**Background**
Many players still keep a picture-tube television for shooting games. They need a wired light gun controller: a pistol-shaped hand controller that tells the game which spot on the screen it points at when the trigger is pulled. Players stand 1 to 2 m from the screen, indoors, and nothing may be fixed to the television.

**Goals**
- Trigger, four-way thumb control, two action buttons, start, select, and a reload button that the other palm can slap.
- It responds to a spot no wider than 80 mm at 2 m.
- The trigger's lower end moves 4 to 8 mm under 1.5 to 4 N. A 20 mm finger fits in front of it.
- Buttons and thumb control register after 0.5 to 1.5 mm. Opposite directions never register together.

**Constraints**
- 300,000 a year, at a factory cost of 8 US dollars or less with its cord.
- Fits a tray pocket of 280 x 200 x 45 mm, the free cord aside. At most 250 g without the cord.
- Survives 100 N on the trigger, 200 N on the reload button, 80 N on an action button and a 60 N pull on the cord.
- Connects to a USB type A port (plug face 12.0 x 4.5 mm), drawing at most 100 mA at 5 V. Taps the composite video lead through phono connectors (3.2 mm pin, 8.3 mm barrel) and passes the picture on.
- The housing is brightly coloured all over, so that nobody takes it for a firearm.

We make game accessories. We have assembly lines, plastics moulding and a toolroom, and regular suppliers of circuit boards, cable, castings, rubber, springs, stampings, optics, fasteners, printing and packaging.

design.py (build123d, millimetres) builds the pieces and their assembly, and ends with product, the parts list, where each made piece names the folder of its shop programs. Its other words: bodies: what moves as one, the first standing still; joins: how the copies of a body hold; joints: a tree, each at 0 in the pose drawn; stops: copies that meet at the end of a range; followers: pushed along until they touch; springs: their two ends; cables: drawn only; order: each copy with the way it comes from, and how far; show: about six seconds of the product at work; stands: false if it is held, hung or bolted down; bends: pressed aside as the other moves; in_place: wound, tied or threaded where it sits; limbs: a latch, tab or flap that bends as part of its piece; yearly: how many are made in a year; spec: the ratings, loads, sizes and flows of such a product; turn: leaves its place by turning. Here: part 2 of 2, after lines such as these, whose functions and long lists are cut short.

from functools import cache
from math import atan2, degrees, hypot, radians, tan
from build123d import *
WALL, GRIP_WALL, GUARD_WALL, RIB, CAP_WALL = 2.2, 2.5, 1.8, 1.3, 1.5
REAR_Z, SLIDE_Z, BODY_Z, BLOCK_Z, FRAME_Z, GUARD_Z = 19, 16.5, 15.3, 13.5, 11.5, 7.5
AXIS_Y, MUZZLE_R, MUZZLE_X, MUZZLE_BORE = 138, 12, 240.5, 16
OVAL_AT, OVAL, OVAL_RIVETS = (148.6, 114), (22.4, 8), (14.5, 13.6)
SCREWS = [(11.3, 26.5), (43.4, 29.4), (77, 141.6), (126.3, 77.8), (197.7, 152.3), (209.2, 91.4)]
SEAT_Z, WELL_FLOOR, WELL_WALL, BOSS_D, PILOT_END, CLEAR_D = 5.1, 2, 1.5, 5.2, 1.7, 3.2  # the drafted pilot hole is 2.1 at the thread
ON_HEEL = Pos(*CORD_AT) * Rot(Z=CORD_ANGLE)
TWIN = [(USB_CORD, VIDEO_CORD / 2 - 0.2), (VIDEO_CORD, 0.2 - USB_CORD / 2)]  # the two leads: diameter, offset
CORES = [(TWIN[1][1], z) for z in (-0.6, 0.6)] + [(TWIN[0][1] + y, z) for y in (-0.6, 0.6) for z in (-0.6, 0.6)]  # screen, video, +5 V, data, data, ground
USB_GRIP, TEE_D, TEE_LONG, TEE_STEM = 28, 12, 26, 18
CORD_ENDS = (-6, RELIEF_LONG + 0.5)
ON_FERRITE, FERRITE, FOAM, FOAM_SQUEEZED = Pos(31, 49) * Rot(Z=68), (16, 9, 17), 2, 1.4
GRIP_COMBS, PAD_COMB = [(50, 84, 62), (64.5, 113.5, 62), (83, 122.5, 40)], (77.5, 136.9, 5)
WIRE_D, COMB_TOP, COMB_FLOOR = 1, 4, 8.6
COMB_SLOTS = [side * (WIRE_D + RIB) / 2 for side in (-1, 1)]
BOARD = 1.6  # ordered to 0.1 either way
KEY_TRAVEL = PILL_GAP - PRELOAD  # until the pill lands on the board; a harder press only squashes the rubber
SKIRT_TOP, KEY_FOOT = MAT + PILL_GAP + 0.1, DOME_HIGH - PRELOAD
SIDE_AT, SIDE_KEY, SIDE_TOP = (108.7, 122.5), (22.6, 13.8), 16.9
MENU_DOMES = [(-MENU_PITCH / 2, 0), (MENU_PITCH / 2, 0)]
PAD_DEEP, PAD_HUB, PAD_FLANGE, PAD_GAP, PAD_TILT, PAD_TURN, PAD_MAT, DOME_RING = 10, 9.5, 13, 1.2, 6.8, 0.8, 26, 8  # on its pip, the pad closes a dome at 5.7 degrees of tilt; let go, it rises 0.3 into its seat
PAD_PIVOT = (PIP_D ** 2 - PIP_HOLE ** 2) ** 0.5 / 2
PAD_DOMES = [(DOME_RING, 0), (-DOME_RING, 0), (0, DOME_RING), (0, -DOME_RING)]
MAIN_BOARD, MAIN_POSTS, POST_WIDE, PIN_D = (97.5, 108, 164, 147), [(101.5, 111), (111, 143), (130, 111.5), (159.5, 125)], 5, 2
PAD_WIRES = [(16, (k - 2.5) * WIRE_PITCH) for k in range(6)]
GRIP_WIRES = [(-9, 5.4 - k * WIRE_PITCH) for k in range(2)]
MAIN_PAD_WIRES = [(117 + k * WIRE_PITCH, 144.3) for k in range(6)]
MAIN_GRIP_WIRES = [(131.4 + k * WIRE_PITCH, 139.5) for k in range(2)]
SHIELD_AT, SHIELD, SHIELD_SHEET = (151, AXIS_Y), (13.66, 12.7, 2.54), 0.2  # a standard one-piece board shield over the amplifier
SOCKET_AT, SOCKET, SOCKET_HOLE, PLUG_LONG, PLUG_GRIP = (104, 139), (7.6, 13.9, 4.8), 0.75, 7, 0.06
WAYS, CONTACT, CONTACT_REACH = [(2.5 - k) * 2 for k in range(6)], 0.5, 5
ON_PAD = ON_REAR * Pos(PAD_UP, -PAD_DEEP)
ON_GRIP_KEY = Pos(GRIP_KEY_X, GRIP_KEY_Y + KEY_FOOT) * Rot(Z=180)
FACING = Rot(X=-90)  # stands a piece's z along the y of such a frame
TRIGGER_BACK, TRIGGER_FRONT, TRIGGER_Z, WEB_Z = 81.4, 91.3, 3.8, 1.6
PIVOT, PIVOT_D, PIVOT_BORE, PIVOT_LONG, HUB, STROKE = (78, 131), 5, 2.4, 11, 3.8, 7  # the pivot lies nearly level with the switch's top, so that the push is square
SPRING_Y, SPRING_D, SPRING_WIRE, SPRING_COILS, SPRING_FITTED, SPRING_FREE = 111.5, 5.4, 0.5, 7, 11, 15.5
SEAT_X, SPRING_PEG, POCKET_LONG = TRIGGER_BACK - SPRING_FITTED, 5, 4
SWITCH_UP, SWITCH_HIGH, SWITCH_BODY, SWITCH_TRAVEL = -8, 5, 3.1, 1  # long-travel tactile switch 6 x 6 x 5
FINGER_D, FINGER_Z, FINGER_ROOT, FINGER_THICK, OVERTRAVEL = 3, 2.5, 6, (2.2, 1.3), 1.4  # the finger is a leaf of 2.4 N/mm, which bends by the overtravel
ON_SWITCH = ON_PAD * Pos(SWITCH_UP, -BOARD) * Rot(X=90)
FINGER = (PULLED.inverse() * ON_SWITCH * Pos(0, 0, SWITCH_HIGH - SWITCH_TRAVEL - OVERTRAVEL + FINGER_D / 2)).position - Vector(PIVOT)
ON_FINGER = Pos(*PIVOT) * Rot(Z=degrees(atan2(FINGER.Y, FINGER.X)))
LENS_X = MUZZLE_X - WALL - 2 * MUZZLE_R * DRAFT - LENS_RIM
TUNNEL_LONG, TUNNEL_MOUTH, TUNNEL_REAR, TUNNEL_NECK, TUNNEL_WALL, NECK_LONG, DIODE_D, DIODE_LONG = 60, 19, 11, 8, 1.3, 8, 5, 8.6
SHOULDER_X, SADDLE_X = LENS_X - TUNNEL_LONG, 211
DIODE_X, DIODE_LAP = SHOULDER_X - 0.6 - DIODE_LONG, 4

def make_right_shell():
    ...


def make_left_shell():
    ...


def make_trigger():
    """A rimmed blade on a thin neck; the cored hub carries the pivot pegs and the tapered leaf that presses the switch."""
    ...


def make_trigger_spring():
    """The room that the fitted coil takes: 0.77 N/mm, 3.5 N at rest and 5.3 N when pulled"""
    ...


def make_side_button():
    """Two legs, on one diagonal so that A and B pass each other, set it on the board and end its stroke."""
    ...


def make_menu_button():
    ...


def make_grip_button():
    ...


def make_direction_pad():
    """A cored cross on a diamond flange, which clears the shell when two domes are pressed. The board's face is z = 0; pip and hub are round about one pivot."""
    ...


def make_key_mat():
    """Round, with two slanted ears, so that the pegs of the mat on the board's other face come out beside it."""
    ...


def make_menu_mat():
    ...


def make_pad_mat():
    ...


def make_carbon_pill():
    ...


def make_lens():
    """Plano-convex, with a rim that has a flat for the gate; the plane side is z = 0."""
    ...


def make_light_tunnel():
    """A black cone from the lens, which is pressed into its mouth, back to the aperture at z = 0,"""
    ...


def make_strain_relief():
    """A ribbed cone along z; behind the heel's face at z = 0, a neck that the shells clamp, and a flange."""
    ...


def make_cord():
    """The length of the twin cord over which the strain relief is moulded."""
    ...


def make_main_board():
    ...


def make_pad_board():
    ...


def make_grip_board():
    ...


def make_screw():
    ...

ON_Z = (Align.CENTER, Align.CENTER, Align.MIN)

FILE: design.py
def make_switch_body():
    with BuildPart() as body:
        Box(6, 6, SWITCH_BODY, align=ON_Z)
        with GridLocations(7.4, 4.5, 2, 2):
            Box(1.6, 0.7, 0.3, align=ON_Z)
        with Locations((0, 0, SWITCH_BODY)):
            Hole(1.85, SWITCH_TRAVEL + 0.8)
    return body.part

def make_switch_plunger():
    with BuildPart() as plunger:
        with BuildSketch(Plane.XY.offset(SWITCH_HIGH)):
            Circle(1.75)
        extrude(amount=SWITCH_BODY - 0.8 - SWITCH_HIGH)
    return plunger.part


def make_photodiode():
    """5 mm package along z from its base. Its leads, of 2.54 pitch, are bent in to straddle the board's edge; they are drawn straight"""
    with BuildPart() as diode:
        Cylinder(DIODE_D / 2, DIODE_LONG, align=ON_Z)
        fillet(diode.edges().sort_by(Axis.Z)[-1], 2)
        Cylinder(DIODE_D / 2 + 0.4, 1, align=ON_Z)
        with GridLocations(0, BOARD + 0.5, 1, 2):
            Box(0.5, 0.5, DIODE_X - MAIN_BOARD[2] + DIODE_LAP, align=(Align.CENTER, Align.CENTER, Align.MAX))
    return diode.part


def make_shield_can():
    """Open toward the board at z = 0; the notches that let tracks pass under its walls are left out"""
    with BuildPart() as can:
        Box(*SHIELD, align=ON_Z)
        offset(amount=-SHIELD_SHEET, openings=can.faces().sort_by(Axis.Z)[0])
    return can.part


def make_socket_pin():
    with BuildPart() as contact:
        with Locations((CONTACT / 2, 0, (SOCKET[2] + CONTACT) / 2)):
            for long, high in ((CONTACT, 6), (CONTACT_REACH + CONTACT / 2, CONTACT)):
                Box(long, CONTACT, high, align=(Align.MAX, Align.CENTER, Align.MAX))
    return contact.part

def make_cord_socket():
    """Side-entry header of 2.0 pitch, 6 ways, on z = 0; its mouth looks to -x."""
    (long, wide, high), contact = SOCKET, make_socket_pin()
    with BuildPart() as socket:
        with Locations((1.35 - long / 2, 0)):
            Box(long, wide, high, align=ON_Z)
        with Locations((-long, 0, high / 2)):
            Box(2 * (long - 1.5), wide - 1.2, high - 1.2, mode=Mode.SUBTRACT)
        add([Pos(0, y) * contact for y in WAYS], mode=Mode.SUBTRACT)
    return socket.part


def make_cord_plug():
    """Each way grips a pin of the header from the front and takes a core from behind; its crimp contacts and locking lugs are left out"""
    with BuildPart() as plug:
        with Locations((-1.5 - PLUG_LONG / 2, 0, SOCKET[2] / 2)):
            Box(PLUG_LONG, SOCKET[1] - 1.2 + PLUG_GRIP, SOCKET[2] - 1.2)
        with Locations(*((-CONTACT_REACH, y, SOCKET[2] / 2) for y in WAYS)):
            Box(PLUG_LONG, CONTACT, CONTACT, align=(Align.MIN, Align.CENTER, Align.CENTER), mode=Mode.SUBTRACT)
            Box(PLUG_LONG, 1.1, 1.1, align=(Align.MAX, Align.CENTER, Align.CENTER), mode=Mode.SUBTRACT)
    return plug.part


def make_ferrite():
    with BuildPart() as sleeve:
        Cylinder(FERRITE[0] / 2, FERRITE[2])
        Hole(FERRITE[1] / 2)
    return sleeve.part


def make_ferrite_wrap():
    with BuildPart() as wrap:
        Cylinder(FERRITE[0] / 2 + FOAM, FERRITE[2])
        Hole(FERRITE[0] / 2)
    return wrap.part


def make_usb_grip():
    with BuildPart() as grip:
        with BuildSketch():
            RectangleRounded(16, 8, 2.4)
        extrude(amount=9 - USB_GRIP)
        with Locations((0, 0, -USB_GRIP)):
            Cone(2.8, 3.6, 9, align=ON_Z)
    return grip.part


def make_usb_shell():
    """USB type A face, 12.0 x 4.5."""
    with BuildPart() as metal:
        with BuildSketch():
            RectangleRounded(12, 4.5, 0.5)
        extrude(amount=12)
        with Locations((0, 0.975, 3)):
            Box(11.4, 1.95, 9, align=ON_Z, mode=Mode.SUBTRACT)
    return metal.part


def make_video_grip():
    with BuildPart() as grip:
        Cylinder(TEE_D / 2, TEE_LONG, rotation=(0, 90, 0))
        with Locations((0, 0, -TEE_STEM)):
            Cone(2.2, 4, TEE_STEM, align=ON_Z)
    return grip.part


def make_video_plug():
    """Phono plug: a pin of 3.2 in a sleeve for a barrel of 8.3."""
    with BuildPart() as plug:
        Cylinder(4.65, 7, align=ON_Z)
        with Locations((0, 0, 7)):
            Hole(4.15, 6)
        Cylinder(1.6, 14, align=ON_Z)
    return plug.part


def make_video_jack():
    """Phono socket: a barrel of 8.3 for a pin of 3.2."""
    with BuildPart() as jack:
        Cylinder(4.15, 8, align=ON_Z)
        Hole(1.6)
    return jack.part


LAY = Pos(0, 0, REAR_Z)
FLIP, ALONG = Rot(X=180), Plane.YZ.location
MAIN, PAD, BASE_KEY, SWITCH = LAY * Pos(0, 0, -BOARD / 2), LAY * ON_PAD * FACING, LAY * ON_GRIP_KEY * FACING, LAY * ON_SWITCH
B_KEY, A_KEY, MENU = LAY * Pos(*SIDE_AT, BOARD / 2), LAY * Pos(*SIDE_AT, -BOARD / 2) * FLIP, LAY * Pos(*OVAL_AT, -BOARD / 2) * FLIP
KEYS = {"A": A_KEY, "B": B_KEY, "C": BASE_KEY, "start": MENU * Pos(*MENU_DOMES[0]), "select": MENU * Pos(*MENU_DOMES[1])}
ON_DOME, UNDER_BOARD = Pos(0, 0, KEY_FOOT), Pos(0, 0, -BOARD)
CORD_SOCKET = LAY * Pos(*SOCKET_AT, BOARD / 2)
USB_END, VIDEO_END = Pos(85, -88, 4) * ALONG, Pos(48, -118, TEE_D / 2) * ALONG

if __name__ == "__main__":
    screw, mat, pill, side, menu, contact = make_screw(), make_key_mat(), make_carbon_pill(), make_side_button(), make_menu_button(), make_socket_pin()
    assembly = Compound(children=[
        LAY * make_left_shell(),  # Left shell-1
        LAY * make_right_shell(),  # Right shell-1
        *[LAY * Pos(*at, SEAT_Z) * Rot(Z=45) * screw for at in SCREWS],  # Screw
        LAY * make_trigger(),  # Trigger-1
        LAY * Pos(SEAT_X, SPRING_Y) * ALONG * make_trigger_spring(),  # Trigger spring-1
        MAIN * make_main_board(),  # Main board-1
        PAD * UNDER_BOARD * make_pad_board(),  # Pad board-1
        BASE_KEY * UNDER_BOARD * make_grip_board(),  # Grip board-1
        SWITCH * make_switch_body(),  # Switch body-1
        SWITCH * make_switch_plunger(),  # Switch plunger-1
        *[KEYS[key] * mat for key in "ABC"],  # Key mat
        MENU * make_menu_mat(),  # Menu mat-1
        PAD * make_pad_mat(),  # Pad mat-1
        *[place * pill for place in [*KEYS.values(), *(PAD * Pos(*at) for at in PAD_DOMES)]],  # Carbon pill
        *[KEYS[key] * ON_DOME * side for key in "AB"],  # Side button
        *[KEYS[key] * ON_DOME * menu for key in ("start", "select")],  # Menu button
        BASE_KEY * ON_DOME * make_grip_button(),  # Grip button-1
        PAD * make_direction_pad(),  # Direction pad-1
        LAY * Pos(LENS_X, AXIS_Y) * ALONG * make_lens(),  # Lens-1
        LAY * Pos(SHOULDER_X, AXIS_Y) * ALONG * make_light_tunnel(),  # Light tunnel-1
        LAY * Pos(DIODE_X, AXIS_Y) * ALONG * make_photodiode(),
        MAIN * Pos(*SHIELD_AT, BOARD) * make_shield_can(),  # Shield can-1
        CORD_SOCKET * make_cord_socket(),  # Cord socket-1
        *[CORD_SOCKET * Pos(0, y) * contact for y in WAYS],  # Socket pin
        CORD_SOCKET * make_cord_plug(),  # Cord plug-1
        LAY * ON_FERRITE * ALONG * make_ferrite(),  # Ferrite-1
        LAY * ON_FERRITE * ALONG * make_ferrite_wrap(),  # Ferrite wrap-1
        LAY * ON_HEEL * ALONG * make_strain_relief(),  # Strain relief-1
        LAY * ON_HEEL * ALONG * make_cord(),  # Cord-1
        USB_END * make_usb_grip(),  # USB grip-1
        USB_END * make_usb_shell(),  # USB shell-1
        VIDEO_END * make_video_grip(),  # Video grip-1
        VIDEO_END * Pos(TEE_LONG / 2) * Rot(Y=90) * make_video_plug(),  # Video plug-1
        VIDEO_END * Pos(-TEE_LONG / 2) * Rot(Y=-90) * make_video_jack(),  # Video jack-1
    ])


def spot(place, *point):
    return list((place * Pos(*point)).position)


def way(place, *vector):
    return list((place * Pos(*vector)).position - place.position)


def made(folder, material, finish):
    return {"folder": folder, "material": material, "finish": finish}


def bought(name, material, finish, grams):
    return {"bought": name, "material": material, "finish": finish, "grams": grams}


def cable(d, finish, points):
    return {"d": d, "finish": finish, "through": [["shell", list(p), list(v)] for p, v in points]}


def lead(d, side, outside):
    """One lead of the twin cord, from the strain relief to its plug."""
    return cable(d, "black rubber", [(spot(LAY * ON_HEEL, CORD_ENDS[1], side, 0), way(ON_HEEL, 1, 0, 0)), *outside])


def in_combs(combs, k):
    """Where the k-th wire lies in those combs, filled from the floor up."""
    frames = [LAY * Pos(x, y) * Rot(Z=turn) for x, y, turn in combs]
    return [(spot(f, x, COMB_SLOTS[k % 2], (k // 2 + 0.5) * WIRE_D - COMB_FLOOR), way(f, 1, 0, 0)) for f in frames for x in (-RIB, RIB)]


def core(k):
    """One core of the stripped cord: from the strain relief through the ferrite and the combs to its contact in the inner plug."""
    frames = [LAY * ON_HEEL * Pos(CORD_ENDS[0]) * Rot(Z=180), *(LAY * ON_FERRITE * Pos(x * FERRITE[2] / 2) for x in (-1, 1))]
    rising = [(spot(CORD_SOCKET, -PLUG_LONG - 7.5 + 0.5 * k, WAYS[k] - 3, 0), (0.3, 1, 0.6))]
    in_plug = [(spot(CORD_SOCKET, -x, WAYS[k], SOCKET[2] / 2), (1, 0, 0)) for x in (PLUG_LONG + 2, CONTACT_REACH)]
    return cable(WIRE_D, "grey plastic", [(spot(f, 0, -CORES[k][0], CORES[k][1]), way(f, 1, 0, 0)) for f in frames] + in_combs(GRIP_COMBS, k + 2) + rising + in_plug)


def link_wire(start, combs, k, hole):
    """A wire from a small board through its combs and under the main board to its hole there."""
    under = (spot(LAY, 108, 135 + 2.5 * (len(combs) == 1) + k % 2, (k // 2 + 0.5) * WIRE_D - COMB_FLOOR), (1, 0, 0))
    return cable(WIRE_D, "grey plastic", [*start, *in_combs(combs, k), under, (spot(MAIN, *hole, 0), (0, 0, 1))])


def pad_wire(k):
    x, y = PAD_WIRES[5 - k]
    return link_wire([(spot(PAD, x, y, -BOARD), way(PAD, 0, 0, -1)), (spot(PAD, x + 1.5, (y + 7) / 2, -BOARD - 2 - 0.3 * k), way(PAD, 0.5, (7 - y) / 8, -0.3))], [PAD_COMB], k, MAIN_PAD_WIRES[5 - k])


def grip_wire(k):
    z = REAR_Z - 6 + 1.2 * k
    return link_wire([(spot(BASE_KEY, *GRIP_WIRES[k], -BOARD), (0, 1, 0)), ((38, 29, z), (0, 1, 0)), ((47, 46, z), (0.2, 1, 0))], GRIP_COMBS, k, MAIN_GRIP_WIRES[k])


ORANGE, TACT, USB, TEE = "#f8440a plastic", "long-travel tactile switch 6 x 6 x 5, rubber dome, surface mount, 1.0 mm, 1.6 N", "USB plug, USB-A, moulded on its cable", "phono T connector, moulded on its cable"
CAPS = {"A": ("Side button-1", "Key mat-1"), "B": ("Side button-2", "Key mat-2"), "C": ("Grip button-1", "Key mat-3"), "start": ("Menu button-1", "Menu mat-1"), "select": ("Menu button-2", "Menu mat-1")}
MATS = {"Key mat-1": ("Main board-1", A_KEY, [1]), "Key mat-2": ("Main board-1", B_KEY, [2]), "Key mat-3": ("Grip board-1", BASE_KEY, [3]),
        "Menu mat-1": ("Main board-1", MENU, [4, 5]), "Pad mat-1": ("Pad board-1", PAD, [6, 7, 8, 9])}
HEADER, PINS = "wire-to-board header, 2.0 pitch, 6 ways, side entry", [f"Socket pin-{k + 1}" for k in range(6)]
DOWN = {"from": [0, 0, 1], "travel": 40}
mat_on = lambda mat: {"put": ["@" + mat[:-2].lower() + mat[-1]], "from": way(MATS[mat][1], 0, 0, 1), "travel": 10}

product = {
    "name": "Wired light gun controller",
    "yearly": 300000,
    "pieces": {
        "Left shell": made("left_shell", "ABS", ORANGE),
        "Right shell": made("right_shell", "ABS", ORANGE),
        "Trigger": made("trigger", "acetal (POM)", ORANGE),
        "Trigger spring": made("trigger_spring", "spring steel", "steel"),
        "Side button": made("side_button", "ABS", ORANGE),
        "Menu button": made("menu_button", "ABS", ORANGE),
        "Grip button": made("grip_button", "ABS", ORANGE),
        "Direction pad": made("direction_pad", "ABS", ORANGE),
        "Key mat": made("key_mat", "silicone", "light grey rubber"),
        "Menu mat": made("menu_mat", "silicone", "light grey rubber"),
        "Pad mat": made("pad_mat", "silicone", "light grey rubber"),
        "Lens": made("lens", "acrylic", "clear"),
        "Light tunnel": made("light_tunnel", "ABS", "black plastic"),
        "Strain relief": made("strain_relief", "TPU", "black rubber"),  # bonds to the cord's PVC jacket
        "Main board": made("main_board", "FR4", "green plastic"),
        "Pad board": made("pad_board", "FR4", "green plastic"),
        "Grip board": made("grip_board", "FR4", "green plastic"),
        "Screw": {"bought": "TAPPING 2.6x10", "finish": "nickel"},
        "Carbon pill": bought("conductive carbon contact pill 3.5 x 0.5", "silicone", "black rubber", 0.006),
        "Switch body": bought(TACT, "pa6", "black plastic", 0.25),
        "Switch plunger": bought(TACT, "pom", "grey plastic", 0.034),
        "Photodiode": bought("PIN photodiode 5 mm, clear, 400 to 1100 nm", "epoxy", "clear", 0.3),
        "Shield can": bought("board shield can 13.66 x 12.7 x 2.54, tinplate, surface mount", "steel DC01", "nickel", 0.46),
        "Cord socket": bought(HEADER, "pa6", "white plastic", 0.3),
        "Socket pin": bought(HEADER, "brass", "nickel", 0.023),
        "Cord plug": bought("crimp plug, 2.0 pitch, 6 ways, on the cord", "pa6", "white plastic", 0.35),
        "Ferrite": bought("ferrite cable sleeve 16 x 9 x 17", "ferrite", "dark grey plastic", 11.5),
        "Ferrite wrap": bought("self-adhesive foam tape 17 x 2", "foam", "black rubber", 0.1),
        "Cord": bought("screened twin cord, USB and video, 2 m", "pvc", "black rubber", 0.8),
        "USB grip": bought(USB, "pvc", "black plastic", 5.5),
        "USB shell": bought(USB, "stainless steel 304", "nickel", 1.3),
        "Video grip": bought(TEE, "pvc", "black plastic", 5),
        "Video plug": bought(TEE, "brass", "nickel", 1.5),
        "Video jack": bought(TEE, "brass", "nickel", 1.5),
    },
    "bodies": {"shell": ["Left shell-1"], "trigger": ["Trigger-1"], "plunger": ["Switch plunger-1"], "pad": ["Direction pad-1"], **{key: [cap] for key, (cap, _) in CAPS.items()}},
    "joins": [*([mat, on, "snap"] for mat, (on, _, _) in MATS.items()), *([mat, f"Carbon pill-{k}", "overmould"] for mat, (_, _, pills) in MATS.items() for k in pills),
              ["Switch body-1", "Pad board-1", "solder"], ["Photodiode-1", "Main board-1", "solder"], *([name, "Main board-1", "solder"] for name in ["Shield can-1", *PINS]),
              ["Cord plug-1", "Cord socket-1", "press"],  # held by its contacts' springs and a friction lock
              ["Strain relief-1", "Cord-1", "overmould"], ["Lens-1", "Light tunnel-1", "press"], ["Ferrite wrap-1", "Ferrite-1", "glue"]],
    "joints": [
        {"name": "trigger", "type": "hinge", "on": "shell", "moves": "trigger", "at": spot(LAY, *PIVOT, 0), "axis": [0, 0, -1], "range": [0, STROKE]},
        {"name": "switch", "type": "slide", "on": "shell", "moves": "plunger", "at": spot(SWITCH, 0, 0, SWITCH_HIGH), "axis": way(SWITCH, 0, 0, -1), "range": [0, SWITCH_TRAVEL]},
        {"name": "pad", "type": "ball", "on": "shell", "moves": "pad", "at": spot(PAD, 0, 0, PAD_PIVOT), "axis": way(PAD, 0, 0, 1), "range": {"tilt": [-PAD_TILT, PAD_TILT], "lean": [-PAD_TILT, PAD_TILT], "turn": [-PAD_TURN, PAD_TURN]}},  # turn is only its key's play in the fork
        *({"name": key, "type": "slide", "on": "shell", "moves": key, "at": spot(place, 0, 0, KEY_FOOT), "axis": way(place, 0, 0, -1), "range": [0, KEY_TRAVEL]} for key, place in KEYS.items()),
    ],
    "stops": [{"joint": "trigger", "at": at, "between": ["Trigger-1", "Left shell-1"]} for at in (0, STROKE)]
             + [{"joint": key, "at": 0, "between": [cap, "Right shell-1" if key == "B" else "Left shell-1"]} for key, (cap, _) in CAPS.items()]
             + [{"joint": key, "at": KEY_TRAVEL, "between": list(pair)} for key, pair in CAPS.items()],  # the dome folds until its pill lands on the board; it is drawn unfolded
    "limbs": [{"name": "finger", "of": "Trigger-1", "box": [[PIVOT[0] + FINGER.X - FINGER_D, PIVOT[1] + FINGER.Y - FINGER_D, -TRIGGER_Z], [PIVOT[0] - 2, PIVOT[1] - 4, TRIGGER_Z]],
               "at": spot(LAY * ON_FINGER, FINGER_ROOT, 0, 0), "axis": [0, 0, 1], "range": [0, 5]}],
    "followers": [{"joint": "switch", "between": ["Switch plunger-1", "finger"], "toward": -1}, {"joint": "finger", "between": ["finger", "Switch plunger-1"], "toward": -1}],
    "bends": [["Pad mat-1", "Direction pad-1"], *([mat, cap] for cap, mat in CAPS.values())],
    "springs": [{"copy": "Trigger spring-1", "from": ["shell", spot(LAY, SEAT_X, SPRING_Y, 0)], "to": ["trigger", spot(LAY, TRIGGER_BACK, SPRING_Y, 0)]}],
    "cables": [
        lead(*TWIN[0], [((-6, -17, 18), (0, -1, -0.15)), ((-6.2, -30, 15.5), (-0.1, -1, -0.25)), ((-13, -61, 8), (-0.25, -1, -0.2)), ((10, -88, 2.3), (1, -0.1, 0)), (spot(USB_END, 0, 0, -USB_GRIP), (1, 0, 0))]),
        lead(*TWIN[1], [((-10, -14, 18), (-0.05, -1, -0.2)), ((-9.6, -31, 14), (-0.05, -1, -0.3)), ((-16.6, -61, 6), (-0.3, -1, -0.2)), ((5, -112, 1.5), (1, -0.5, 0)), (spot(VIDEO_END, 0, 0, -TEE_STEM), (1, 0, 0))]),
        *map(core, range(6)), *map(pad_wire, range(6)), *map(grip_wire, range(2)),
    ],
    "order": [
        # The pills are moulded into the mats, and the strain relief onto the cord, not pushed on
        *({"group": mat[:-2].lower() + mat[-1], "steps": [{"put": [mat]}, {"put": [f"Carbon pill-{k}" for k in pills], "from": way(place, 0, 0, -1), "travel": 5}]} for mat, (_, place, pills) in MATS.items()),
        {"group": "optics", "steps": [{"put": ["Light tunnel-1"]}, {"put": ["Lens-1"], "from": [1, 0, 0], "travel": 5}]},
        {"group": "main", "steps": [{"put": ["Main board-1"]}, {"put": ["Shield can-1", "Cord socket-1", *PINS], **DOWN}, {"put": ["Photodiode-1"], "from": [1, 0, 0], "travel": 10},
                                    *map(mat_on, ("Key mat-1", "Key mat-2", "Menu mat-1")), {"put": ["@optics"], "from": [1, 0, 0], "travel": 10}]},
        {"group": "rear", "steps": [{"put": ["Pad board-1"]}, {"put": ["Switch body-1", "Switch plunger-1"], "from": way(SWITCH, 0, 0, 1), "travel": 10}, mat_on("Pad mat-1"),
                                    {"put": ["Direction pad-1"], "from": way(PAD, 0, 0, 1), "travel": 10}]},
        {"group": "base", "steps": [{"put": ["Grip board-1"]}, mat_on("Key mat-3")]},
        {"group": "blade", "steps": [{"put": ["Trigger-1"]}, {"put": ["Trigger spring-1"], "from": [-1, 0, 0], "travel": 8}]},
        {"group": "choke", "steps": [{"put": ["Ferrite-1"]}, {"put": ["Ferrite wrap-1"], "in_place": "wound"}]},
        {"group": "cord", "steps": [{"put": ["Cord-1"]}, {"put": ["Strain relief-1"], "from": way(ON_HEEL, 1, 0, 0), "travel": 30}]},
        # The link wires are soldered before the boards go in, and the cord comes with its ferrite threaded on and its three plugs fitted
        {"put": ["Left shell-1"]},
        {"put": ["Side button-1", "Menu button-1", "Menu button-2"], **DOWN},
        *({"put": [name], **DOWN} for name in ("@main", "@rear", "@base", "Grip button-1", "@cord", "@choke")),
        {"put": ["Cord plug-1"], "path": [[-6, 0, 0], [0, 0, 40]]},
        # The wires are pressed into their combs before the trigger goes in; its spring's tail enters the pocket first
        *({"put": [name], **DOWN} for name in ("@blade", "Side button-2", "Right shell-1")),
        {"put": [f"Screw-{k + 1}" for k in range(len(SCREWS))], **DOWN},
        {"put": ["USB grip-1", "USB shell-1"], **DOWN},
        {"put": ["Video grip-1", "Video plug-1", "Video jack-1"], **DOWN},
    ],
    "show": [{"move": {"trigger": STROKE}, "seconds": 0.6}, {"move": {"trigger": 0}, "seconds": 0.5}, {"move": {"trigger": STROKE}, "seconds": 0.5}, {"move": {"trigger": 0}, "seconds": 0.5},
             {"move": {"C": KEY_TRAVEL}, "seconds": 0.5}, {"move": {"C": 0}, "seconds": 0.4}, {"move": {"B": KEY_TRAVEL}, "seconds": 0.5}, {"move": {"B": 0}, "seconds": 0.4},
             {"move": {"pad.tilt": PAD_TILT}, "seconds": 0.5}, {"move": {"pad.tilt": -PAD_TILT}, "seconds": 0.7}, {"move": {"pad.tilt": 0}, "seconds": 0.4}],
    "stands": False,
    "spec": {"volts": 5, "watts": 0.25, "grams": 190, "work": [{"drive": "trigger", "by": "finger", "out": "switch", "travel": SWITCH_TRAVEL, "newtons": 1.6}],
             "loads": [{"joint": "trigger", "newtons": 100}, {"joint": "C", "newtons": 200}, {"joint": "B", "newtons": 80}, {"on": "Cord-1", "newtons": 60, "way": way(ON_HEEL, 1, 0, 0)}]},
}
